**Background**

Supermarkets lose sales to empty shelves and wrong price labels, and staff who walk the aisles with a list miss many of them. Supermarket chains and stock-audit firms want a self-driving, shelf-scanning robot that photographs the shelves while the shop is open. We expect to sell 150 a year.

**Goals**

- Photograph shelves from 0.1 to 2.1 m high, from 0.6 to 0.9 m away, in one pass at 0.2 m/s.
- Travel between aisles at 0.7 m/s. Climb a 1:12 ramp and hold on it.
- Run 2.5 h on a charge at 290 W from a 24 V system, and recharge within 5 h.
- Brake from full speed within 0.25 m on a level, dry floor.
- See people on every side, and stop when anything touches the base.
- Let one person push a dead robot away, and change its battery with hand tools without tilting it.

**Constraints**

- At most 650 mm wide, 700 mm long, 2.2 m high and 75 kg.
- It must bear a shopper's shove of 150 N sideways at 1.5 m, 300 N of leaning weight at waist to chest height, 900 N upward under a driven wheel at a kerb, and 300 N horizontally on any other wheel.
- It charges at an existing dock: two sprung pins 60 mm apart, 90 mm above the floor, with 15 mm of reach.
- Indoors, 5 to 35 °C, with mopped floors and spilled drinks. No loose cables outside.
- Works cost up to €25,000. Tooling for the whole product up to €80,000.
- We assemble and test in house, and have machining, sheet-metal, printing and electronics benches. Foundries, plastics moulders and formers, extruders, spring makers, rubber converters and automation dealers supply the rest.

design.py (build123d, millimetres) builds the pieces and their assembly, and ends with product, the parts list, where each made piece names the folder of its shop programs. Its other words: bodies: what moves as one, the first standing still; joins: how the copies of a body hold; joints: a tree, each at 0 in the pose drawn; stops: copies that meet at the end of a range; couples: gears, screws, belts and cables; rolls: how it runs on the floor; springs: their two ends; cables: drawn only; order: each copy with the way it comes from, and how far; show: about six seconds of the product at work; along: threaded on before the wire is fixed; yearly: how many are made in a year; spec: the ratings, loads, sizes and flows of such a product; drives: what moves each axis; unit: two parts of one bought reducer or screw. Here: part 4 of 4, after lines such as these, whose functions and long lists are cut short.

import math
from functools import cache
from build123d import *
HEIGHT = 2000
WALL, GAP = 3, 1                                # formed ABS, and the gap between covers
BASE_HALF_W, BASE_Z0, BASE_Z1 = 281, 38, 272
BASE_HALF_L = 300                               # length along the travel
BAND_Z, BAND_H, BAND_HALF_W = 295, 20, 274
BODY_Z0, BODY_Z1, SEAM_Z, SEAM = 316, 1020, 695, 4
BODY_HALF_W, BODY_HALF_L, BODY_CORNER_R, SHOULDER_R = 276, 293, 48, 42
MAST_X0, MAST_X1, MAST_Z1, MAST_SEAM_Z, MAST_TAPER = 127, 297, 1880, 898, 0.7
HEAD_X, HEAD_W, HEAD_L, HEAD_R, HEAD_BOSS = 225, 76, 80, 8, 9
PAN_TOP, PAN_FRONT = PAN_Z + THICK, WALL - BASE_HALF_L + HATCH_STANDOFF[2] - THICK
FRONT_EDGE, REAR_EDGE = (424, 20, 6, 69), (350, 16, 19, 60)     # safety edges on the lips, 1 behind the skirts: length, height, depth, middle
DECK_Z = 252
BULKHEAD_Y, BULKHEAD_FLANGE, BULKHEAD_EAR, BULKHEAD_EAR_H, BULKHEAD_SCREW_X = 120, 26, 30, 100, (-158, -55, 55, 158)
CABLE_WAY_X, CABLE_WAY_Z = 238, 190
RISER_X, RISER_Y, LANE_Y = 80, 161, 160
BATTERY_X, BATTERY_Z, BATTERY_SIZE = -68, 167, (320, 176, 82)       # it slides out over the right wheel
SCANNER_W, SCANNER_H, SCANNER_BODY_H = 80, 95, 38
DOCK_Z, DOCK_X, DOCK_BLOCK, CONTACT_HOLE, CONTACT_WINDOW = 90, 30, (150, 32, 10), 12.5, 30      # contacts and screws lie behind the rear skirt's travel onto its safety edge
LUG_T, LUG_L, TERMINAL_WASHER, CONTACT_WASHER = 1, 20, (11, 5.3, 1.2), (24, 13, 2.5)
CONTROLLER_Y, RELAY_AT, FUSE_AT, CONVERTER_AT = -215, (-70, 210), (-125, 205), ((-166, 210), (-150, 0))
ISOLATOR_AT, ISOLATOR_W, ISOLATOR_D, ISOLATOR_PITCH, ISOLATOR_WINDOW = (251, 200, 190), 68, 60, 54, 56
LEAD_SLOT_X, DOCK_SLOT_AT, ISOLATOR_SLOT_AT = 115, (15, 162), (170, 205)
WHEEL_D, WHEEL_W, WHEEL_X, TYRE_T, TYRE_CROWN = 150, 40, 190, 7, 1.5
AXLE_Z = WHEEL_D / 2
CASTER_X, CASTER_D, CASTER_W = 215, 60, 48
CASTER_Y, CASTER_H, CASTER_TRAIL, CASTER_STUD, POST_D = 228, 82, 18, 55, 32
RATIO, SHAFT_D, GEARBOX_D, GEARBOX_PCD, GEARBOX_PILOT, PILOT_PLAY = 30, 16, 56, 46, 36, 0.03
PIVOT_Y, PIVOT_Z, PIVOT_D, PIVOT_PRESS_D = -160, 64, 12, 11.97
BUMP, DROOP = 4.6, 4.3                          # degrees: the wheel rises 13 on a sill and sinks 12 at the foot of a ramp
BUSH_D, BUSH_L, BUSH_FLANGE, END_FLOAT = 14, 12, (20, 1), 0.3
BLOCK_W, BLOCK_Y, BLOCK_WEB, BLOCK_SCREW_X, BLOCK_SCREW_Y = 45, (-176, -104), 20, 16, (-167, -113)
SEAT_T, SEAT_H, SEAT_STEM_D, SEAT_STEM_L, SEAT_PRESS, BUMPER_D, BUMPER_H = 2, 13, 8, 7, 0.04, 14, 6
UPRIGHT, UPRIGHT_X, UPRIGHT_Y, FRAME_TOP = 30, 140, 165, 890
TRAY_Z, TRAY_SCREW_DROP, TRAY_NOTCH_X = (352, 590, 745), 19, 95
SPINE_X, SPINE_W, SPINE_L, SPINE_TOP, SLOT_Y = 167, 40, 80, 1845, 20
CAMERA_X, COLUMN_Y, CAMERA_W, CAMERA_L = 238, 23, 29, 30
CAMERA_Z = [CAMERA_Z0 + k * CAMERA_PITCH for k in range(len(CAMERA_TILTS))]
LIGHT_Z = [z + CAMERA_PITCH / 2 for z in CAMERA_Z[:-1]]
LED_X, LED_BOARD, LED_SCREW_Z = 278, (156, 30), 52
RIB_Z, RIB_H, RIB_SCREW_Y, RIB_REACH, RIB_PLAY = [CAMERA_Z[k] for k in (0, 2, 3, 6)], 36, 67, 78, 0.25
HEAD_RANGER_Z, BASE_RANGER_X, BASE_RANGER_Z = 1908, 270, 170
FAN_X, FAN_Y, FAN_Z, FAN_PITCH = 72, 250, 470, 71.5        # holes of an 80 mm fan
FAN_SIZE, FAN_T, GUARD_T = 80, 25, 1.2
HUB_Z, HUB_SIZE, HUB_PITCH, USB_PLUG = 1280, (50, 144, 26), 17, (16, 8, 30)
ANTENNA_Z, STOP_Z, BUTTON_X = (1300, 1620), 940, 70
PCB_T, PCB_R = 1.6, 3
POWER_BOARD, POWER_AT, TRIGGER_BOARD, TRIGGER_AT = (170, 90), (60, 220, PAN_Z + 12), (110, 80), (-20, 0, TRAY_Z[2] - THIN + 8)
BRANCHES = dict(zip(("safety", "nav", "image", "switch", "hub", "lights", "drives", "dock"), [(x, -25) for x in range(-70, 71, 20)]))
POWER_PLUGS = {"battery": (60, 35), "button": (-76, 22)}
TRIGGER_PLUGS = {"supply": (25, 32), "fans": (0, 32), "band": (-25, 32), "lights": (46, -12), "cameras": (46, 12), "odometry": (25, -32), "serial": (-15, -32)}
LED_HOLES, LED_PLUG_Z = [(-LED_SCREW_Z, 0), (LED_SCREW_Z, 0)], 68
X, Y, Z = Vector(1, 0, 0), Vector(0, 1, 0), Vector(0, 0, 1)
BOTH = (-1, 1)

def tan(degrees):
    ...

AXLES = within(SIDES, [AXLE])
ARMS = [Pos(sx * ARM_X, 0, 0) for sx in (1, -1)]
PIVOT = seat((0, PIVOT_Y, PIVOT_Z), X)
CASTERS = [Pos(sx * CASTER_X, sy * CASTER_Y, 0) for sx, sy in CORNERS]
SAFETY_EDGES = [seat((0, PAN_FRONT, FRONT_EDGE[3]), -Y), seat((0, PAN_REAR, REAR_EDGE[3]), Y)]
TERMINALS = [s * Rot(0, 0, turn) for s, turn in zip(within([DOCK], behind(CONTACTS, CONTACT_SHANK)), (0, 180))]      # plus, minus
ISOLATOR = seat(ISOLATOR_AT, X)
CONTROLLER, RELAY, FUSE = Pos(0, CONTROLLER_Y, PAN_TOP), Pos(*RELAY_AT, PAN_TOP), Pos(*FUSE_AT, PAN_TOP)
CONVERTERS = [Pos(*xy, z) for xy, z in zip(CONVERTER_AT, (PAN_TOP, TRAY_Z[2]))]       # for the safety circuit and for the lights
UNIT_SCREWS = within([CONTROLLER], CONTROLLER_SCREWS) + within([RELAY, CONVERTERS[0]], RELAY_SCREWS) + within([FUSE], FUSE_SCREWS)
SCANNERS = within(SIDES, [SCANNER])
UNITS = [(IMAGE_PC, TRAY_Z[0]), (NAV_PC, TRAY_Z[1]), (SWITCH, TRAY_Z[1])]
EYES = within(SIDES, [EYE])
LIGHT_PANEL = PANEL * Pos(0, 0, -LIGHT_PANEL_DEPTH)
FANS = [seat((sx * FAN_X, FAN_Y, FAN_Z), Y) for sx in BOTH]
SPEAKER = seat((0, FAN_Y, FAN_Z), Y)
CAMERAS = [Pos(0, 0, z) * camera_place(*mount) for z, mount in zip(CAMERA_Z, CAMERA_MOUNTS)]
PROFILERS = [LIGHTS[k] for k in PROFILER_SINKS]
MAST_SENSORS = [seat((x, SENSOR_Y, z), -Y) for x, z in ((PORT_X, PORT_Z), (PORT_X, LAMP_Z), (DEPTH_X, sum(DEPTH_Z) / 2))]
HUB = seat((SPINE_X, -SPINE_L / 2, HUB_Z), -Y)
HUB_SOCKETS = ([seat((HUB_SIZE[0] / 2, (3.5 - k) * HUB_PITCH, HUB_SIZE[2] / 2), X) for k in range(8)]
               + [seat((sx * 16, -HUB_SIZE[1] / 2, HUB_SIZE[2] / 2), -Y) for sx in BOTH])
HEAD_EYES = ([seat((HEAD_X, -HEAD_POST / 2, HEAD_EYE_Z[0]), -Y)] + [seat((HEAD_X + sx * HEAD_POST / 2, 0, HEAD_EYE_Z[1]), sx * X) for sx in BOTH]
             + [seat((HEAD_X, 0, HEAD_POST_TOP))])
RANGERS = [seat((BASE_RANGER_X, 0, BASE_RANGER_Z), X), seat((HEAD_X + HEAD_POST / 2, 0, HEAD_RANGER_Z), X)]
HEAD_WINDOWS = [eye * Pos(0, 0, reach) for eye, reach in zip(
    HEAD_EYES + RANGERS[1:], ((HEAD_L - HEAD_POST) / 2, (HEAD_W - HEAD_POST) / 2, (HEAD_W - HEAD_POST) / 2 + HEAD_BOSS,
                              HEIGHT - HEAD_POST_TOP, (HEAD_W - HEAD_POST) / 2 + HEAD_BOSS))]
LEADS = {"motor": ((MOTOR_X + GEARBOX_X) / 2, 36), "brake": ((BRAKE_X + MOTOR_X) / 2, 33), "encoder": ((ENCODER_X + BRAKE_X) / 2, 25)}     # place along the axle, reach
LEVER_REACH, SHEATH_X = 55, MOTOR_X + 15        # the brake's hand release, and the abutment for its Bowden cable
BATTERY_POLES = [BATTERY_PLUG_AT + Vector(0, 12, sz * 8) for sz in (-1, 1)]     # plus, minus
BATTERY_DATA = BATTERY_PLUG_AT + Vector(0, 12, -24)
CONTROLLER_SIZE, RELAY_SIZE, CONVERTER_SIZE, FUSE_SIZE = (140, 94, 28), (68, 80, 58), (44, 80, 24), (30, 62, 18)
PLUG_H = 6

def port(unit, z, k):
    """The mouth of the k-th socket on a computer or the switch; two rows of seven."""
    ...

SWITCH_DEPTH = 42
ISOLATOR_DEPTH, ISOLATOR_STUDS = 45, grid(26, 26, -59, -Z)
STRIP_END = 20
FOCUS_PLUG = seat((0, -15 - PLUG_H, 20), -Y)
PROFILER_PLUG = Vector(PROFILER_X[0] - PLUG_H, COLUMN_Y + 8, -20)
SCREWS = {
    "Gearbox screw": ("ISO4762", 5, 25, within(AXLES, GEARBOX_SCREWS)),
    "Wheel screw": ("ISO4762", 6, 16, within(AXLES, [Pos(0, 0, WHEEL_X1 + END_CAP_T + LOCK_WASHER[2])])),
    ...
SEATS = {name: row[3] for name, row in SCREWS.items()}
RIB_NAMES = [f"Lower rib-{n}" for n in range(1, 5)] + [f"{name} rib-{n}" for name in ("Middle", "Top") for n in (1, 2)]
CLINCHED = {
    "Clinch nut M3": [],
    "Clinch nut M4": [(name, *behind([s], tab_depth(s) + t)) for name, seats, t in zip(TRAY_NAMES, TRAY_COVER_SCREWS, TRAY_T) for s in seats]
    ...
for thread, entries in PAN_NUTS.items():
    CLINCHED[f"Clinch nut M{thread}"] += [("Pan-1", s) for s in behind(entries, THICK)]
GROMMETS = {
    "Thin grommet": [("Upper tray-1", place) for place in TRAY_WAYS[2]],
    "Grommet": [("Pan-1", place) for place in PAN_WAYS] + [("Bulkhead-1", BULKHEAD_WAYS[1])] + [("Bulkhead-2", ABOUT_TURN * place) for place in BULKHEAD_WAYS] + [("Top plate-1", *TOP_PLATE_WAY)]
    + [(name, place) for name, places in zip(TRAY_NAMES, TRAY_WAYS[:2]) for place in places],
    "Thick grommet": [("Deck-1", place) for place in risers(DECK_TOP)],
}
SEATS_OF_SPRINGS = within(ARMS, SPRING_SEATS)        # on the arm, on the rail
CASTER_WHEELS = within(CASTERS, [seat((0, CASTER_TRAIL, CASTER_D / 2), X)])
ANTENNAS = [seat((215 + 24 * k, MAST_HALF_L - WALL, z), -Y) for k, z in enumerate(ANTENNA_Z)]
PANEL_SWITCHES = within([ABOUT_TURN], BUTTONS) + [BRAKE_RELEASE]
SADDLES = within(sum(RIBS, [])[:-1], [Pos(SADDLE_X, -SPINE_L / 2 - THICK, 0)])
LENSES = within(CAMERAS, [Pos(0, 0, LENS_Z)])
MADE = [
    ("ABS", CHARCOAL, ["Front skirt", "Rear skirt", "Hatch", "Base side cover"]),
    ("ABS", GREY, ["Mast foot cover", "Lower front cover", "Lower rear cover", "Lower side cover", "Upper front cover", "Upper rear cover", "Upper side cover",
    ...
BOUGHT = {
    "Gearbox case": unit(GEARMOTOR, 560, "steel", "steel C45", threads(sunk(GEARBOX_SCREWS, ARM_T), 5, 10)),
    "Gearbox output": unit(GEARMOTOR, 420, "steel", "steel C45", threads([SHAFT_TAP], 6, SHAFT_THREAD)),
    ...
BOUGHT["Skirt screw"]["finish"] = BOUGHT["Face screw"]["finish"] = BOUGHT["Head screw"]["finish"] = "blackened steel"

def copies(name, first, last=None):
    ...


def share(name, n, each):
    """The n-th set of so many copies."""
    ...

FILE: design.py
# ---------------------------------------------------------------- bodies, joints and joins
DRIVES, CASTER_NAMES = {1: "left", 2: "right"}, {1: "front right", 2: "front left", 3: "rear right", 4: "rear left"}
bodies, joints, joins = {"frame": []}, [], []
for n, side in DRIVES.items():
    bodies[f"{side} arm"] = ([f"{name}-{n}" for name in ("Swing arm", "Pivot pin", "Gearbox case", "Motor stator", "Brake", "Encoder")]
                             + [f"Spring seat-{2 * n - 1}"] + share("Gearbox screw", n, 4))
    bodies[f"{side} wheel"] = [f"{name}-{n}" for name in ("Gearbox output", "Wheel hub", "Tyre", "Wheel key", "End cap", "Lock washer", "Wheel screw")]
    bodies[f"{side} rotor"] = [f"Motor rotor-{n}"]
    joints.append({"name": f"{side} arm", "type": "hinge", "on": "frame", "moves": f"{side} arm", "at": list((ARMS[n - 1] * PIVOT).position), "axis": [1, 0, 0],
                   "range": [-DROOP, BUMP]})        # it droops only where the floor falls away
    joints += [{"name": f"{side} {what}", "type": "hinge", "on": f"{side} arm", "moves": f"{side} {what}", "at": list((AXLES[n - 1] * Pos(0, 0, x)).position), "axis": [1, 0, 0]}
               for what, x in (("wheel", WHEEL_X), ("rotor", LEADS["motor"][0]))]
    joins += [[copy, f"Pivot block-{n}", "press"] for name in ("Block dowel", "Pivot bush") for copy in share(name, n, 2)]
    joins += [[f"Pivot pin-{n}", f"Swing arm-{n}", "press"], [f"Spring seat-{2 * n - 1}", f"Swing arm-{n}", "press"], [f"Spring seat-{2 * n}", f"Side rail-{n}", "press"],
              [f"Bumper-{n}", f"Spring seat-{2 * n}", "glue"]]
for n, name in CASTER_NAMES.items():
    bodies[f"{name} fork"], bodies[f"{name} caster"] = [f"Caster fork-{n}"], [f"Caster wheel-{n}"]
    joints += [{"name": f"{name} swivel", "type": "hinge", "on": "frame", "moves": f"{name} fork", "at": list(CASTERS[n - 1].position + Z * CASTER_H), "axis": [0, 0, 1]},
               {"name": f"{name} caster", "type": "hinge", "on": f"{name} fork", "moves": f"{name} caster", "at": list(CASTER_WHEELS[n - 1].position), "axis": [1, 0, 0]}]
joins += [[f"{name}-{n}", sheet, "press"] for name, rows in CLINCHED.items() for n, (sheet, _) in enumerate(rows, 1)]      # self-clinching: the sheet flows into an undercut
joins += [[f"{name}-{n}", sheet, "snap"] for name, rows in GROMMETS.items() for n, (sheet, _) in enumerate(rows, 1)]
joins += [[f"Cable saddle-{n}", name, "glue"] for n, name in enumerate(RIB_NAMES[:len(SADDLES)], 1)]
joins += [["Inlet filter-1", "Upper front cover-1", "glue"]]        # on hook-and-loop tape, so that it can be changed
joins += [[pin, "Mast foot-1", "press"] for pin in copies("Foot dowel", 1, 2)]
joins += [[copy, onto, "glue"] for onto, glued in {
    "Battery tray-1": ["Battery pad-1"], "Battery door-1": ["Battery pad-2"], "Mast foot cover-1": ["Ranger window-1"],
    "Front neck-1": ["Light band-1", "LED strip-1", "Front apron-1"], "Rear neck-1": ["Light band-2", "LED strip-2", "Rear apron-1"],
    "Pan-1": ["Front safety edge-1", "Rear safety edge-1"], "Scanner-1": ["Scanner seal-1"], "Scanner-2": ["Scanner seal-2"],
    "Roof bracket-1": ["Roof pad-1"], "Roof bracket-2": ["Roof pad-2"], "Upper side cover-1": copies("Roof seal", 1, 2) + ["Mast collar-1"],
    "Lower side cover-1": copies("Side seal", 1, 2) + ["Side waist seal-1"], "Lower front cover-1": ["Waist seal-1"], "Lower rear cover-1": ["Waist seal-2"],
    "Upper front cover-1": ["Panel window-1"], "Mast face-1": copies("Mast window", 1, 2), "Signal lamp-1": ["Lamp lens-1"],
    "Upper rear mast shell-1": copies("Antenna", 1, 2), "Head-1": copies("Head window", 1, 5)}.items() for copy in glued]


# ---------------------------------------------------------------- order of assembly
def put(names, way=Z, travel=40):
    return [{"put": [names] if isinstance(names, str) else names, "from": [round(v, 4) for v in way], "travel": travel}]


def swung(name, *moves):
    return [{"put": [name], "path": [list(move) for move in moves]}]

def by_seats(name, numbered, travel):
    ways = {}
    for n, place in numbered:
        ways.setdefault(tuple(round(v, 4) for v in Plane(place).z_dir), []).append(f"{name}-{n}")
    return [step for way, names in ways.items() for step in put(names, way, travel)]


def drive_in(name, first=1, last=None):
    return by_seats(name, list(enumerate(SEATS[name], 1))[first - 1:last], SCREWS[name][2] + 2)


def group(name, *steps):
    return [{"group": name, "steps": sum(steps, [])}]


def with_nuts(sheet):
    """A sheet, and the nuts, standoffs and grommets that are pressed into it."""
    return put(sheet) + [step for name, rows in (CLINCHED | GROMMETS).items()
                         for step in by_seats(name, [(n, s) for n, (into, s) in enumerate(rows, 1) if into == sheet], 10 if name in GROMMETS else 5)]


def drive_unit(n, side):
    out = X if n == 1 else -X
    return (group(f"{side} gearmotor", put([f"{name}-{n}" for name in ("Gearbox case", "Gearbox output", "Motor stator", "Motor rotor", "Brake", "Encoder")]), put(f"Wheel key-{n}", Z, 10))
            + group(f"{side} arm", put(f"Swing arm-{n}"), put(f"Spring seat-{2 * n - 1}"), put(f"Wheel spring-{n}"))
            + group(f"{side} drive", put(f"Pivot block-{n}"), put(share("Block dowel", n, 2)),
                    *[swung(bush, (-sx * BUSH_L, 0, 0), (0, 0, -45)) for bush, sx in zip(share("Pivot bush", n, 2), BOTH)],
                    put(f"@{side} arm", -Z, 45), put(f"Pivot pin-{n}", out, BLOCK_W + 2), put(f"Droop spacer-{n}", -Z, 20), drive_in("Droop screw", n, n), put(f"Droop nut-{n}", -out, 15),
                    put(f"@{side} gearmotor", -out, 70), drive_in("Gearbox screw", 4 * n - 3, 4 * n), put([f"Wheel hub-{n}", f"Tyre-{n}"], out, 45),
                    put(f"End cap-{n}", out), put(f"Lock washer-{n}", out), drive_in("Wheel screw", n, n)))


def rail(n):
    return group(f"rail {n}", put(f"Side rail-{n}"), put(f"Spring seat-{2 * n}", -Z), put(f"Bumper-{n}", -Z)) + put(f"@rail {n}", -Z)


def caster(n):
    return put(f"Caster post-{n}", -Z) + put([f"Caster {name}-{n}" for name in ("stem", "fork", "wheel")], -Z, CASTER_STUD + 5) + put(f"Caster nut-{n}", Z, 20)


def scanner_in(n):
    """From the corner under the apron, then up through it into the neck's ceiling."""
    return (group(f"scanner {n}", put(f"Scanner plate-{n}"), put(f"Scanner-{n}"), drive_in("Scanner screw", 4 * n - 3, 4 * n), put(f"Scanner seal-{n}", Z, 65))
            + swung(f"@scanner {n}", (0, 0, -55), (-BOTH[n - 1] * 180, BOTH[n - 1] * 180, 0)) + drive_in("Hanger screw", 2 * n - 1, 2 * n))


def floor_camera(n):
    return group(f"floor camera {n}", put(f"Floor camera bracket-{n}"), put(f"Floor camera-{n}", Plane(EYES[n - 1]).z_dir), drive_in("Bracket screw", 5 + 2 * n, 6 + 2 * n))


def tray_in(name, top):
    return swung("@" + name, (0, 0, FRAME_TOP + 45 - top), (-450, 0, 0))


def neck_in(n, end):
    return group(f"neck {n}", put(f"{end} neck-1"), put(f"{end} apron-1", -Z), put(f"LED strip-{n}"), put(f"Light band-{n}")) + swung(f"@neck {n}", (0, 0, 4), (0, BOTH[n - 1] * 330, 0))


def cover_screws_in(levels, first, last):
    return [step for k in levels for step in drive_in("Cover screw", 6 * k + first, 6 * k + last)]


CAMERA_BRACKETS = [copy for kind in ("Level", "Up", "Down") for copy in copies(f"{kind} camera bracket", 1, 2)] + ["Zoom camera bracket-1"]
LENS_NAMES = copies("Fixed lens", 1, 2) + ["Focusing lens-1", "Wide lens-1", "Zoom lens-1"] + copies("Fixed lens", 3, 4)
order = [
    # drive base
    *with_nuts("Pan-1"), *group("front bulkhead", with_nuts("Bulkhead-1")), *group("rear bulkhead", with_nuts("Bulkhead-2")),
    *put("@front bulkhead", Z, 140), *put("@rear bulkhead", Z, 140), *drive_in("Bulkhead screw", 1, 4), *rail(1), *rail(2), *drive_in("Rail screw"),
    *caster(1), *caster(2), *caster(3), *caster(4),
    *drive_unit(1, "left"), *drive_unit(2, "right"), *put("@left drive", -Z, 90), *put("@right drive", -Z, 90), *drive_in("Block screw"),
    *put("Brake release-1", Y, 50), *put("Panel nut-4", -Y, 50), *put("Front safety edge-1", -Y), *put("Rear safety edge-1", Y),
    *group("battery tray", with_nuts("Battery tray-1"), put("Battery pad-1", -X)), *put("@battery tray", Z, 140), *drive_in("Battery screw", 1, 4),
    *group("dock", put("Dock block-1"), put(copies("Dock contact", 1, 2), Y), put(copies("Contact washer", 1, 2), -Y), put(copies("Contact nut", 1, 2), -Y)), *put("@dock", Y), *drive_in("Dock screw"),
    *put(copies("Ring lug", 1, 2), -Y), *put(copies("Terminal washer", 1, 2), -Y), *drive_in("Terminal screw"),
    *group("isolator bracket", with_nuts("Isolator bracket-1")), *put("@isolator bracket"), *drive_in("Isolator bracket screw"), *put("Isolator-1", X, 65), *drive_in("Isolator screw"),
    *[step for n in (1, 2) for step in group(f"hatch bracket {n}", with_nuts(f"Hatch bracket-{n}")) + put(f"@hatch bracket {n}")], *drive_in("Hatch bracket screw"),
    *put("Shelf ranger-1", X), *drive_in("Ranger screw"),
    *put(["Motor controller-1", "Safety relay-1", "Converter-1", "Main fuse-1", "Power board-1"]), *drive_in("Unit screw", 1, len(UNIT_SCREWS)), *drive_in("Board screw", 1, 6),
    *group("deck", with_nuts("Deck-1"), put(copies("Upright", 1, 4)), drive_in("Profile screw", 1, 4)),
    *put("@deck", Z, 60), *drive_in("Bulkhead screw", 5, 12),
    # mast
    *group("spine", put("Mast foot-1"), put(copies("Foot dowel", 1, 2), -Z), put("Spine-1"), drive_in("Spine screw")), *put("@spine", Z, 60), *drive_in("Foot screw"),
    *put(CAMERA_BRACKETS, X), *drive_in("Camera bracket screw"), *put(copies("Shelf camera", 1, 7), Y), *drive_in("Camera screw"),
    *[step for name, place in zip(LENS_NAMES, LENSES) for step in put(name, Plane(place).z_dir, 15)],
    *put(copies("Heat sink", 1, 6), X), *drive_in("Sink screw"), *put(copies("LED board", 1, 6), X), *drive_in("LED screw"),
    *put(copies("Shelf depth camera", 1, 3), Y), *drive_in("Depth camera screw"),
    *[step for k, name in enumerate(RIB_NAMES) for step in group(f"rib {k + 1}", with_nuts(name), swung(f"Cable saddle-{k + 1}", (0, 5 * BOTH[k % 2], 0), (0, 0, 40)) * (k < len(SADDLES)))
      + put(f"@rib {k + 1}", Y * BOTH[k % 2], 20)], *drive_in("Rib screw"),
    *group("mast sensors", put("Sensor plate-1"), put(["Forward camera-1", "Signal lamp-1", "Depth camera-1"], -Y), drive_in("Sensor screw"), put("Lamp lens-1", -Y)),
    *put("@mast sensors", -Y), *put("Sensor hub-1", -Y), *drive_in("Sensor plate screw"),
    # body frame
    *group("lower tray", with_nuts("Lower tray-1"), put("Image computer-1"), drive_in("Case screw", 1, 4)),
    *floor_camera(1), *floor_camera(2),
    *group("middle tray", with_nuts("Middle tray-1"), put(["Navigation computer-1", "Ethernet switch-1"]), drive_in("Case screw", 5, 12),
           put("@floor camera 1"), put("@floor camera 2"), drive_in("Bracket screw", 1, 4)),
    *group("light panel", put("Panel bracket-1"), put("Light panel-1", Plane(LIGHT_PANEL).z_dir), drive_in("Bracket screw", 11, 14)),
    *group("upper tray", with_nuts("Upper tray-1"), put(["Trigger board-1", "Converter-2"]), drive_in("Board screw", 7, 10), drive_in("Unit screw", len(UNIT_SCREWS) + 1),
           put("@light panel"), drive_in("Bracket screw", 5, 6)),
    *[step for k, name in enumerate(("lower tray", "middle tray", "upper tray")) for step in tray_in(name, TRAY_Z[k]) + drive_in("Tray screw", 4 * k + 1, 4 * k + 4)],
    *put("Shear plate-1", -Y), *swung("Shear plate-2", (0, 2, 0), (-330, 0, 0)), *drive_in("Shear plate screw"),
    *group("fans", with_nuts("Fan duct-1"), put(copies("Fan", 1, 2) + ["Speaker-1"], Y), put(copies("Fan guard", 1, 2), Y), drive_in("Fan screw"), drive_in("Speaker screw")), *put("@fans", Y), *drive_in("Duct screw"),
    *put("Mast clamp-1", -X, 60), *drive_in("Clamp spine screw"),
    *group("top plate", with_nuts("Top plate-1")), *put("@top plate", Z, 60), *drive_in("Profile screw", 5, 8), *drive_in("Clamp screw"),
    *[step for n in (1, 2) for step in group(f"roof bracket {n}", with_nuts(f"Roof bracket-{n}"), put(f"Roof pad-{n}")) + put(f"@roof bracket {n}")], *drive_in("Roof screw", 1, 4),
    # neck, scanners, battery and the mast's lower covers: each comes out again with the frame standing
    *neck_in(1, "Front"), *neck_in(2, "Rear"), *drive_in("Neck screw"), *scanner_in(1), *scanner_in(2),
    *put("Battery-1", -X, BATTERY_SIZE[0] + 60), *group("battery door", with_nuts("Battery door-1"), put("Battery pad-2", X)), *put("@battery door", -X, 60), *drive_in("Battery screw", 5, 6),
    *group("face", put("Mast face-1"), put(copies("Mast window", 1, 2), -X)), *put("@face", X), *drive_in("Face screw"),
    *put(["Lower front mast shell-1", "Lower rear mast shell-1"], X, 140), *drive_in("Shell screw", 1, 8),
    # head and covers
    *group("head sensors", put("Head plate-1"), put("Head post-1"), drive_in("Post screw"), by_seats("Head camera", enumerate(HEAD_EYES, 1), 20),
           put("Shelf ranger-2", X), drive_in("Head sensor screw")),
    *put("@head sensors"), *drive_in("Profile screw", 9, 10),
    *group("rear shell", put("Upper rear mast shell-1"), put(copies("Antenna", 1, 2), -Y, 100)),
    *swung("Upper front mast shell-1", (0, -55, 0), (0, 0, 10), (0, -200, 0)), *swung("@rear shell", (0, 55, 0), (0, 0, 10), (0, 200, 0)), *drive_in("Shell screw", 9, 16),
    *group("head", put("Head-1"), by_seats("Head window", enumerate(HEAD_WINDOWS, 1), 10)), *put("@head", Z, 130), *drive_in("Head screw"),
    *group("foot cover", put("Mast foot cover-1"), put("Ranger window-1", -X)),
    *put("Front skirt-1", -Y, 220), *put("Rear skirt-1", Y, 220), *put("Base side cover-1", -X, 80), *put("@foot cover", X, 50), *put("Hatch-1", -Y), *drive_in("Skirt screw"),
    *group("lower side", put("Lower side cover-1"), put("Side waist seal-1"), put("Side seal-1", -Y), put("Side seal-2", Y)),
    *group("lower front", put("Lower front cover-1"), put("Waist seal-1")), *group("lower rear", put("Lower rear cover-1"), put("Waist seal-2")),
    *put("@lower side", -X), *put("@lower front", -Y, 220), *put("@lower rear", Y, 220), *cover_screws_in((0, 1), 1, 6),
    *group("upper front", put("Upper front cover-1"), put(["Panel window-1", "Inlet filter-1"], Y, 200)),
    *group("upper rear", put("Upper rear cover-1"), put(["Stop button-1", "Reset button-1", "Power button-1"], Plane(PANEL_SWITCHES[0]).z_dir, 50),
           put(copies("Panel nut", 1, 3), -Plane(PANEL_SWITCHES[0]).z_dir, 50)),
    *group("upper side", put("Upper side cover-1"), put("Mast collar-1", -Z), put("Roof seal-1", -Y), put("Roof seal-2", Y)),
    *put("@upper side", -X, 400), *drive_in("Roof screw", 5, 8), *put("@upper front", -Y, 200), *put("@upper rear", Y, 200), *cover_screws_in((2, 3), 1, 6),
]

# ---------------------------------------------------------------- harness
def lead(d, finish, *corners, bend=3.3, leaves="frame"):
    """A cable through its corners, each rounded to bend diameters. As far as its first corner it rides on the body that it leaves."""
    points = [Vector(c) for c in corners]
    ways = [(b - a).normalized() for a, b in zip(points, points[1:])]
    through = [(points[0], ways[0])]
    for corner, a, b in zip(points[1:], ways, ways[1:]):
        run = bend * d * tan(a.get_angle(b) / 2)
        through += [(corner - a * run, a), (corner + b * run, b)]
    through.append((points[-1], ways[-1]))
    return {"d": d, "finish": finish, "through": [[leaves if k < 3 else "frame", list(p), list(w)] for k, (p, w) in enumerate(through)]}


def plug(places, name, board_at, up=0):
    return Vector(board_at) + Vector(*places[name], PCB_T + up)


def from_board(places, name, board_at, up):
    """Out of a board's plug, straight up."""
    return [plug(places, name, board_at), plug(places, name, board_at, up)]


def into(point, way, run):
    """Straight into a socket that looks along way."""
    return [Vector(point) + Vector(way) * run, Vector(point)]


def lane_x(lane):
    return RISER_X + (lane % 7 - 3) * 8


def riser(sy, lane, z0, z1):
    """Up or down through the slots in the deck and trays; two rows of seven lanes."""
    return [(lane_x(lane), sy * (LANE_Y - 4 + 8 * (lane // 7)), z) for z in (z0, z1)]


def to_port(n, k, x):
    """Along a tray into the k-th socket of unit n."""
    mouth = port(*UNITS[n], k)
    return [(x, mouth.Y, mouth.Z), mouth]


def on(place, x, y, z):
    return (place * Pos(x, y, z)).position


def branch(name, up=40):
    return from_board(BRANCHES, name, POWER_AT, up)


def trigger(name, up=30):
    return from_board(TRIGGER_PLUGS, name, TRIGGER_AT, up)


def relay(k, up):
    """The k-th of two rows of six terminals."""
    return into(on(RELAY, (k % 6 - 2.5) * 10, BOTH[k // 6] * 24, RELAY_SIZE[2] + PLUG_H), Z, up)


def converter(n, sy, up):
    return into(on(CONVERTERS[n], 0, sy * 24, CONVERTER_SIZE[2] + PLUG_H), Z, up)


def stud(k, run):
    return into((ISOLATOR * ISOLATOR_STUDS[k]).position, -X, run)


def lug(k, run):
    return into(on(TERMINALS[k], LUG_L, 0, 3), Plane(TERMINALS[k]).x_dir, run)


def scanner(n, sx, run):
    return into(on(SCANNERS[n], sx * 12, SCANNER_W / 2 + PLUG_H, 14), Plane(SCANNERS[n]).y_dir, run)


def safety_lead(n, size):
    return [on(SAFETY_EDGES[n], size[0] / 2 + run, 0, size[2] / 2) for run in (0, 14)]


def through_pan(x, z0, z1):
    """Up through the slot before the power board."""
    return [(DOCK_SLOT_AT[0] + x, DOCK_SLOT_AT[1], z) for z in (z0, z1)]


def controller(x, up=36):
    return into(on(CONTROLLER, x, 25, CONTROLLER_SIZE[2] + PLUG_H), Z, up)


def fuse(sy, up):
    return into(on(FUSE, 0, sy * 20, FUSE_SIZE[2] + PLUG_H), Z, up)


def inlet(sx):
    return into(plug(POWER_PLUGS, "battery", POWER_AT) + X * sx * 3.6, Z, 45)


def pole(k):
    """Out of the battery's plug and through the rear bulkhead."""
    return into(BATTERY_POLES[k], Y, BAY_Y - BATTERY_POLES[k].Y)[::-1]


def switch(k, run, x=0, y=0):
    return into(on(PANEL_SWITCHES[k], x, y, -SWITCH_DEPTH), -Plane(PANEL_SWITCHES[k]).z_dir, run)


def forward(z, y):
    """From the rear bay to the front one, through both bulkheads."""
    return [(CABLE_WAY_X, y, z), (CABLE_WAY_X, -BAY_Y, z)]


def hub(k, run):
    """Out of the hub's k-th plug."""
    return [on(HUB * HUB_SOCKETS[k], 0, 0, USB_PLUG[2] + step) for step in (0, run)]


def up_mast(k, z):
    """From the hub up a lane that passes beside the mast's sensors."""
    mouth, turn = hub(k, 12 + 5 * k)
    return [mouth, turn, (turn.X, turn.Y, HUB_Z + 78), *[(199 + 4.5 * k, turn.Y, level) for level in (HUB_Z + 145, z)]]


def camera_plug(k, x, sy, run):
    return into(on(CAMERAS[k], x, sy * 9, -CAMERA_L / 2 - 6), Plane(CAMERAS[k]).y_dir * sy, run)


def led_plug(k, end):
    return (LED_X + PCB_T + 1.5, -COLUMN_Y, LIGHT_Z[k] + end * LED_PLUG_Z)


RED, DARK, DATA, SIGNAL, SAFE = "red rubber", "black rubber", "blue rubber", "grey rubber", "yellow rubber"
LOW, MID, HIGH = TRAY_Z[0] + 33, TRAY_Z[1] + 33, TRAY_Z[2] + 40        # heights at which the harness leaves the risers
UNDER_DECK, MAST_LANE_Y, BAY_Y = DECK_Z - 24, 56, BULKHEAD_Y + 32
ARM_OF = {1: "left arm", -1: "right arm"}
# Supply: LiFePO4 battery 25.6 V 30 Ah -> main fuse 30 A -> isolator -> power board (6 mm2), whose fused branches are
#  always on the battery
#   dock 15 A     two contacts at the rear, charging at 28.6 V and 10 A through the isolator's second pole and blocking diodes, so that they are dead off the dock
#  switched by the power button, through a 6 A relay
#   safety 2 A    through a converter, a steady 24 V for the safety relay, both scanners (0.5 A), both encoders, both safety edges and both brakes (0.6 A)
#   nav 3 A       navigation computer, 35 W; its USB 5 V feeds light panel, both floor cameras and base ranger
#  switched by the navigation computer's 24 V output, on a third core of its supply lead, through a 30 A relay that it drops on the dock
#   drives 20 A   motor controller, and with it the inertial sensor: two motors 24 V 4.2 A (8.4 A peak)
#   image 7.5 A   image computer, 90 W; its USB 5 V feeds the three shelf depth cameras and the focusing lens
#   switch 3 A    Ethernet switch, whose PoE feeds the seven shelf cameras
#   lights 5 A    through a converter, a steady 24 V for the trigger board: 5 V logic, camera trigger, six LED boards (1.5 A), light band (0.4 A) and two fans
#   hub 2 A       the mast's USB hub, which feeds head cameras, head ranger, forward and depth camera and lamp, 12 W in all
# An empty battery is full in 3 h with the robot off, and in 3.7 h with it asleep. The BMS reports charge, charging current and temperature to the navigation computer.
# Stop button, either scanner, either safety edge or the pulled brake release opens the safety relay. Its instant output has the controller brake at 1.5 m/s2; 0.6 s later
# its delayed outputs take the torque off (two channels) and the brakes' supply away. Each encoder's second output goes straight to the relay, which picks the scanners'
# fields by these speeds and stops the robot if they pass its limit; so the robot may turn or back away from what stopped it.
# After stop button or brake release, only the reset button restarts it.
# The floor cameras see what lies under the scanners' plane, step edges and the dock's marker. The navigation computer reads the relay's state, and pulses a permit
# to it for as long as both report a clear floor; without the pulses the relay opens. Nearer than they see, a foot presses the skirt onto its safety edge.
# The brakes hold 120 N at the floor, twice what a ramp of 1:12 asks, and too little to lift a row of casters when they fall in at speed.
# The brake release pulls both brakes' levers and stays locked: a dead robot can be pushed.
# Battery and dock leads are single cores, with ring lugs on fuse and isolator
# All others are cables of two or more cores, with a keyed plug at each end.
cables = [
    # battery, isolator, dock and power button
    lead(6, RED, *pole(0), *fuse(-1, 47)),
    lead(6, RED, *fuse(1, 58)[::-1], *stud(3, 290)),
    lead(6, RED, *stud(2, 24)[::-1], *inlet(1)),
    lead(6, DARK, *pole(1), (-142, BAY_Y, 207), (-142, 266, 207), (-60, 266, 177), *inlet(-1)),
    lead(4, DARK, *lug(1, 20)[::-1], (-70, 220, DOCK_Z), *through_pan(24, DOCK_Z, 160), *into(plug(BRANCHES, "dock", POWER_AT) - X * 2.5, Z, 30)),
    lead(4, RED, *lug(0, 20)[::-1], (ISOLATOR_SLOT_AT[0], 187, DOCK_Z), *stud(0, ISOLATOR_AT[0] - 59 - ISOLATOR_SLOT_AT[0])),
    lead(4, RED, *stud(1, 20)[::-1], *into(plug(BRANCHES, "dock", POWER_AT) + X * 2.5, Z, 71)),
    lead(3, SIGNAL, BATTERY_DATA, *[(x, 138, BATTERY_DATA.Z) for x in (-CABLE_WAY_X, 0)], *riser(1, 0, 200, MID - 16), *to_port(1, 6, lane_x(0))),
    lead(3, DARK, *switch(2, 26)[::-1], *riser(1, 9, STOP_Z - 40, 241), (lane_x(9), 242, 241), *from_board(POWER_PLUGS, "button", POWER_AT, 90)[::-1]),
    # drives and stop circuit
    lead(6, DARK, *branch("drives", 52), (150, 144, 184), *forward(184, 144), *controller(52, 28)),
    lead(4, DARK, *branch("safety", 62), (-40, 203, 194), (-145, 203, 194), *converter(0, -1, 25)),
    lead(4, DARK, *converter(0, 1, 48)[::-1], *relay(6, 14)),
    lead(4, SAFE, *relay(2, 37)[::-1], (-55, 143, 222), (60, 143, 222), *forward(200, 143), *controller(38, 42)),
    lead(4, SAFE, *scanner(0, 1, 20)[::-1], (200, -BAY_Y, 229), *forward(212, 137)[::-1], (60, 137, 229), (-70, 137, 229), *relay(1, 44)),
    lead(4, SAFE, *scanner(1, -1, 14)[::-1], *relay(7, 44)),
    lead(3, SAFE, *safety_lead(0, FRONT_EDGE), (226, PAN_FRONT, 140), *forward(176, 136)[::-1], (200, 130, 176), (100, 130, 236), (-85, 130, 236), *relay(0, 51)),
    lead(3, SAFE, *safety_lead(1, REAR_EDGE), (-189, 284, 140), (-45, 284, 140), (-45, 280, 205), *relay(11, 20)),
    lead(4, SAFE, *switch(0, 22)[::-1], *riser(1, 8, STOP_Z - 12, 238), (lane_x(8), 226, 238), (-20, 226, 238), *relay(9, 46)),
    lead(3, SAFE, *switch(1, 36)[::-1], *riser(1, 7, STOP_Z - 24, 240), (lane_x(7), 218, 240), (-50, 218, 240), *relay(8, 55)),
    lead(3, SAFE, *switch(3, 18, y=7)[::-1], *through_pan(12, 100, 214), *relay(3, 29)),
    lead(3, SIGNAL, *relay(10, 35)[::-1], (0, 205, 220), (40, 172, 220), *riser(1, 1, 220, MID - 16), *to_port(1, 5, lane_x(1))),
    lead(4, DATA, *scanner(0, -1, 40)[::-1], (lane_x(2), -186, 229), *riser(-1, 2, 229, MID + 14), (lane_x(2), -10, MID + 14), *to_port(2, 0, 40)),
    lead(4, DATA, *scanner(1, 1, 14)[::-1], (-120, 200, 229), (lane_x(2), 200, 229), *riser(1, 2, 229, MID), *to_port(2, 13, lane_x(2))),
    *[lead(4, SAFE, *[(sx * LEADS["encoder"][0], LEADS["encoder"][1] + run, AXLE_Z) for run in (0, 15)], (sx * LEADS["encoder"][0], 110, PIVOT_Z - 10),
           *through_pan(x, AXLE_Z, z), *relay(k, z - 185), leaves=ARM_OF[sx]) for sx, x, z, k in ((-1, -20, 200, 5), (1, -4, 207, 4))],
    # motors, brakes and encoders: their leads hang slack toward the arms' pivots
    *[lead(d, DARK, *[(sx * LEADS[name][0], -LEADS[name][1] - run, AXLE_Z) for run in (0, 15)], (sx * LEADS[name][0], CONTROLLER_Y + y + 60, PIVOT_Z - 10), (sx * LEAD_SLOT_X, CONTROLLER_Y + y, AXLE_Z),
           *into(on(CONTROLLER, sx * (CONTROLLER_SIZE[0] / 2 + PLUG_H), y, 17), sx * X, LEAD_SLOT_X - CONTROLLER_SIZE[0] / 2 - PLUG_H), leaves=ARM_OF[sx])
      for sx in BOTH for name, d, y in (("motor", 6, 19), ("brake", 3, 0), ("encoder", 4, -19))],
    # Bowden cables of the brake release
    *[lead(5, SIGNAL, (sx * SHEATH_X, LEVER_REACH, AXLE_Z), (sx * 119, LEVER_REACH, AXLE_Z), *across_pan, *switch(3, 55, -sx * 4, -2), bend=8, leaves=ARM_OF[sx])
      for sx, across_pan in ((1, [(119, 190, 62)]), (-1, []))],
    # computers and boards
    lead(5, DARK, *branch("image", 40), *riser(1, 3, 186, LOW), *to_port(0, 13, lane_x(3))),
    lead(4, DARK, *branch("nav", 62), (lane_x(4), 184, 198), *riser(1, 4, 200, MID - 16), *to_port(1, 4, lane_x(4))),
    lead(4, DARK, *branch("switch", 30), (lane_x(5), 186, 182), *riser(1, 5, 190, MID), *to_port(2, 12, lane_x(5))),
    lead(4, DARK, *branch("lights", 62), *riser(1, 13, UNDER_DECK + 8, HIGH + 26), *converter(1, 1, 36)),
    lead(4, DARK, *converter(1, -1, 20)[::-1], (-10, 10, HIGH + 10), *trigger("supply", 42)[::-1]),
    lead(4, DATA, *to_port(0, 7, 108)[::-1], (108, -50, MID + 10), *to_port(2, 8, 70)),
    lead(4, DATA, *to_port(1, 13, 20)[::-1], *to_port(2, 7, 20)),
    lead(4, SIGNAL, *controller(10, 30)[::-1], *riser(-1, 0, 185, MID - 16), *to_port(1, 0, lane_x(0))),
    lead(4, SIGNAL, *controller(24, 20)[::-1], *riser(-1, 8, 185, HIGH), *trigger("odometry")[::-1]),
    lead(3, SIGNAL, *trigger("serial", 42), *riser(-1, 7, HIGH + 10, MID + 8), *to_port(1, 7, 30)),
    lead(3, SIGNAL, on(RANGERS[0], -13, 0, 9), (BASE_RANGER_X + 9, -36, BASE_RANGER_Z), (CABLE_WAY_X, -80, BASE_RANGER_Z), (CABLE_WAY_X, 12 - BAY_Y, BASE_RANGER_Z),
         *riser(-1, 6, BASE_RANGER_Z, MID - 16), *to_port(1, 1, lane_x(6))),
    lead(4, DARK, *into(on(EYES[0], 70, 0, -PLUG_H), -Plane(EYES[0]).z_dir, 20)[::-1], (40, -180, MID + 45), *to_port(1, 8, 40)),
    lead(4, DARK, *into(on(EYES[1], 70, 0, -PLUG_H), -Plane(EYES[1]).z_dir, 16)[::-1], (-80, 150, MID + 35), (-10, -10, MID + 35), *to_port(1, 12, 30)),
    lead(4, DARK, *into(on(LIGHT_PANEL, 80, -30, -PLUG_H), -Plane(LIGHT_PANEL).z_dir, 24)[::-1], *riser(-1, 4, HIGH + 24, MID), *to_port(1, 9, lane_x(4))),
    lead(3, DARK, on(SPEAKER, 0, 0, -PLUG_H), *[(x, RISER_Y + 34, FAN_Z) for x in (0, lane_x(3))], *riser(1, 3, FAN_Z, MID + 86), (lane_x(3), -58, MID + 86), *to_port(1, 11, 40)),
    *[lead(3, DARK, *into(on(fan, 0, FAN_SIZE / 2, 8), Z, 24)[::-1], (lane_x(lane), RISER_Y + 34, FAN_Z + 64), *riser(1, lane, FAN_Z + 64, HIGH + 8),
           *into(plug(TRIGGER_PLUGS, "fans", TRIGGER_AT) + X * x, Z, 36)) for fan, lane, x in zip(FANS, (10, 11), (-2, 2))],
    lead(3, DARK, *[(WALL + 2.5 - BAND_HALF_W, sy * STRIP_END, BAND_Z + 4) for sy in BOTH]),
    lead(3, DARK, (lane_x(12), BODY_HALF_L - WALL - 4, BAND_Z + 4), *riser(1, 12, BAND_Z + 4, HIGH + 16), *trigger("band", 46)[::-1]),
    # mast: lamp power at the front of the spine, data and trigger at its rear
    lead(3, RED, *trigger("lights", 40), (100, -MAST_LANE_Y, HIGH + 8), (250, -MAST_LANE_Y, HIGH + 8), (250, -MAST_LANE_Y, TRAY_Z[0]), (*led_plug(0, -1)[:2], TRAY_Z[0]), led_plug(0, -1)),
    *[lead(3, RED, led_plug(k, 1), led_plug(k + 1, -1)) for k in range(5)],
    lead(3, SIGNAL, *trigger("cameras", 40), (100, MAST_LANE_Y + 6, HIGH + 8), (270, MAST_LANE_Y + 6, HIGH + 8), (270, MAST_LANE_Y + 6, BODY_Z0), (200, COLUMN_Y - 4, BODY_Z0), *camera_plug(0, -4, -1, 30)),
    *[lead(3, SIGNAL, *camera_plug(k, -4, 1, 24)[::-1], *camera_plug(k + 1, -4, -1, 24)) for k in range(6)],
    *[lead(4, DATA, *camera_plug(k, 4, -1, 24)[::-1], (216 + 7 * k, y, CAMERA_Z[k] - 60), (216 + 7 * k, y, z), (105, y, z), *to_port(2, n, 30))
      for k, y, z, n in ((2, MAST_LANE_Y, 700, 11), (3, MAST_LANE_Y, 692, 4), (4, MAST_LANE_Y, 684, 9), (5, MAST_LANE_Y, 676, 2), (6, MAST_LANE_Y, 668, 1))],
    *[lead(4, DATA, *camera_plug(k, 4, -1, 34)[::-1], (x, 70, CAMERA_Z[k] - 44), (x, 70, z), (105, 70, z), *to_port(2, n, 30)) for k, x, z, n in ((0, 232, 632, 10), (1, 222, 622, 3))],
    *[lead(4, DARK, *into(PROFILER_PLUG + place.position, -X, 16)[::-1], (x, 49, place.position.Z - 46), (x, 49, z), (110, 49, z), *to_port(0, n, 70))
      for place, x, z, n in zip(PROFILERS, (213, 206, 199), (420, 428, 436), (11, 10, 9))],
    lead(3, DARK, *into((LENSES[2] * FOCUS_PLUG).position, -Z, 20)[::-1], (262, 49, CAMERA_Z[2] - 76), (262, 49, 412), (110, 49, 412), *to_port(0, 12, 50)),
    *[lead(3, DARK, *into(on(place, 0, -50, 2.5), -Z, 20)[::-1], (place.position.X, 72, place.position.Z - 110), (place.position.X, 72, z), (x, 72, z), (x, 72, MID + 92), (x - 14, -30, MID + 40), *to_port(1, n, 24))
      for place, x, z, n in zip(ANTENNAS, (100, 108), (TRAY_Z[2] + 28, TRAY_Z[2] + 20), (3, 2))],
    lead(4, DARK, *branch("hub", 36), (lane_x(6), 182, 172), *riser(1, 6, 176, MID + 100), (84, 110, MID + 100), (84, -73, MID + 100), (206, -73, MID + 100), (206, -73, RIB_Z[2] + 30), *hub(9, 20)[::-1]),
    lead(4, DARK, *hub(8, 20), (200, -66, RIB_Z[2] + 30), (200, -66, MID + 50), (80, -66, MID + 50), *to_port(1, 10, 40)),
    *[lead(3, DARK, *up_mast(k, sensor.position.Z), on(sensor, -half, 0, 11)) for k, sensor, half in zip((5, 6, 7), MAST_SENSORS, (14.5, 15, 18))],
    *[lead(3, DARK, *up_mast(k, SPINE_TOP - 54), (x, y, SPINE_TOP - 10), (x, y, end.Z), end) for k, x, y, end in (
        (0, 200, -31, on(HEAD_EYES[3], -12, 0, 5)), (1, 205, -26, on(HEAD_EYES[1], 12, 0, 5)), (3, 245, -31, on(HEAD_EYES[2], -12, 0, 5)), (4, 249, -26, on(RANGERS[1], -13, 0, 9)))],
    lead(3, DARK, *up_mast(2, SPINE_TOP - 54), (HEAD_X + 8, -21, SPINE_TOP - 10), on(HEAD_EYES[0], 8, -7.5, 6)),
]


product = {
    "name": "Shelf-scanning robot",
    "yearly": 150,
    "pieces": {**{name: {"folder": name.lower().replace(" ", "_"), "material": material, "finish": finish} for material, finish, names in MADE for name in names}, **BOUGHT},
    "bodies": bodies,
    "joins": joins,
    "joints": joints,
    "stops": [{"joint": f"{side} arm", "at": end, "between": between} for n, side in DRIVES.items()
              for end, between in ((-DROOP, [f"Swing arm-{n}", f"Droop spacer-{n}"]), (BUMP, [f"Spring seat-{2 * n - 1}", f"Bumper-{n}"]))],
    "springs": [{"copy": f"Wheel spring-{n}", "from": [f"{side} arm", list(on(SEATS_OF_SPRINGS[2 * n - 2], 0, 0, SEAT_T))], "to": ["frame", list(on(SEATS_OF_SPRINGS[2 * n - 1], 0, 0, SEAT_T))]}
                for n, side in DRIVES.items()],
    "couples": [{"follows": f"{side} rotor", "drive": f"{side} wheel", "ratio": RATIO, "between": [f"Motor rotor-{n}", f"Gearbox output-{n}"], "unit": True} for n, side in DRIVES.items()],
    # 0.25 N m x 30 x 0.8 = 6 N m at the wheel; twice the current gives 12 for a sill; 3,000 rpm gives 0.79 m/s, reached at 1 m/s2
    "drives": [{"joint": f"{side} wheel", "by": [f"Motor stator-{n}", f"Motor rotor-{n}"], "rated": 6, "peak": 12, "speed": 600, "brake": True} for n, side in DRIVES.items()],
    "rolls": {"along": [0, -1, 0], "wheels": [[f"{side} wheel", f"Tyre-{n}"] for n, side in DRIVES.items()] + [[f"{name} caster", f"Caster wheel-{n}"] for n, name in CASTER_NAMES.items()]},
    "cables": cables,
    "order": order,
    "show": [{"light": True, "seconds": 0.5}, {"move": {"roll": 900}, "seconds": 3, "steady": True},
             {"move": {f"{name} swivel": 180 for name in CASTER_NAMES.values()}, "seconds": 0.8}, {"move": {"roll": 300}, "seconds": 2}],
    "spec": {"size": [MAST_X1 + BASE_HALF_W, 2 * BASE_HALF_L, HEIGHT], "volts": 24, "watts": 290, "run_hours": 2.5,
             # what the frame must bear: a shopper's shove on the mast (held there, about 50 N lifts the far casters and 78 N tips a robot of this width) or weight on the top; a kerb under a wheel or caster; a wheel skids against its brake
             "loads": [{"on": "Spine-1", "newtons": 150, "way": [1, 0, 0], "at": [SPINE_X, 0, 1500]}, {"on": "Upper side cover-1", "newtons": 300, "way": [0, 0, -1], "at": [0, 0, BODY_Z1]},
                       {"on": "Tyre-1", "newtons": 900, "way": [0, 0, 1], "at": [WHEEL_X, 0, 0]}, {"on": "Caster post-1", "newtons": 300, "way": [0, 1, 0], "at": [-CASTER_X, -CASTER_Y, CASTER_H]},
                       *[{"joint": f"{side} wheel", "newton_metres": 12} for side in DRIVES.values()]],
             "grams": 59000},
}
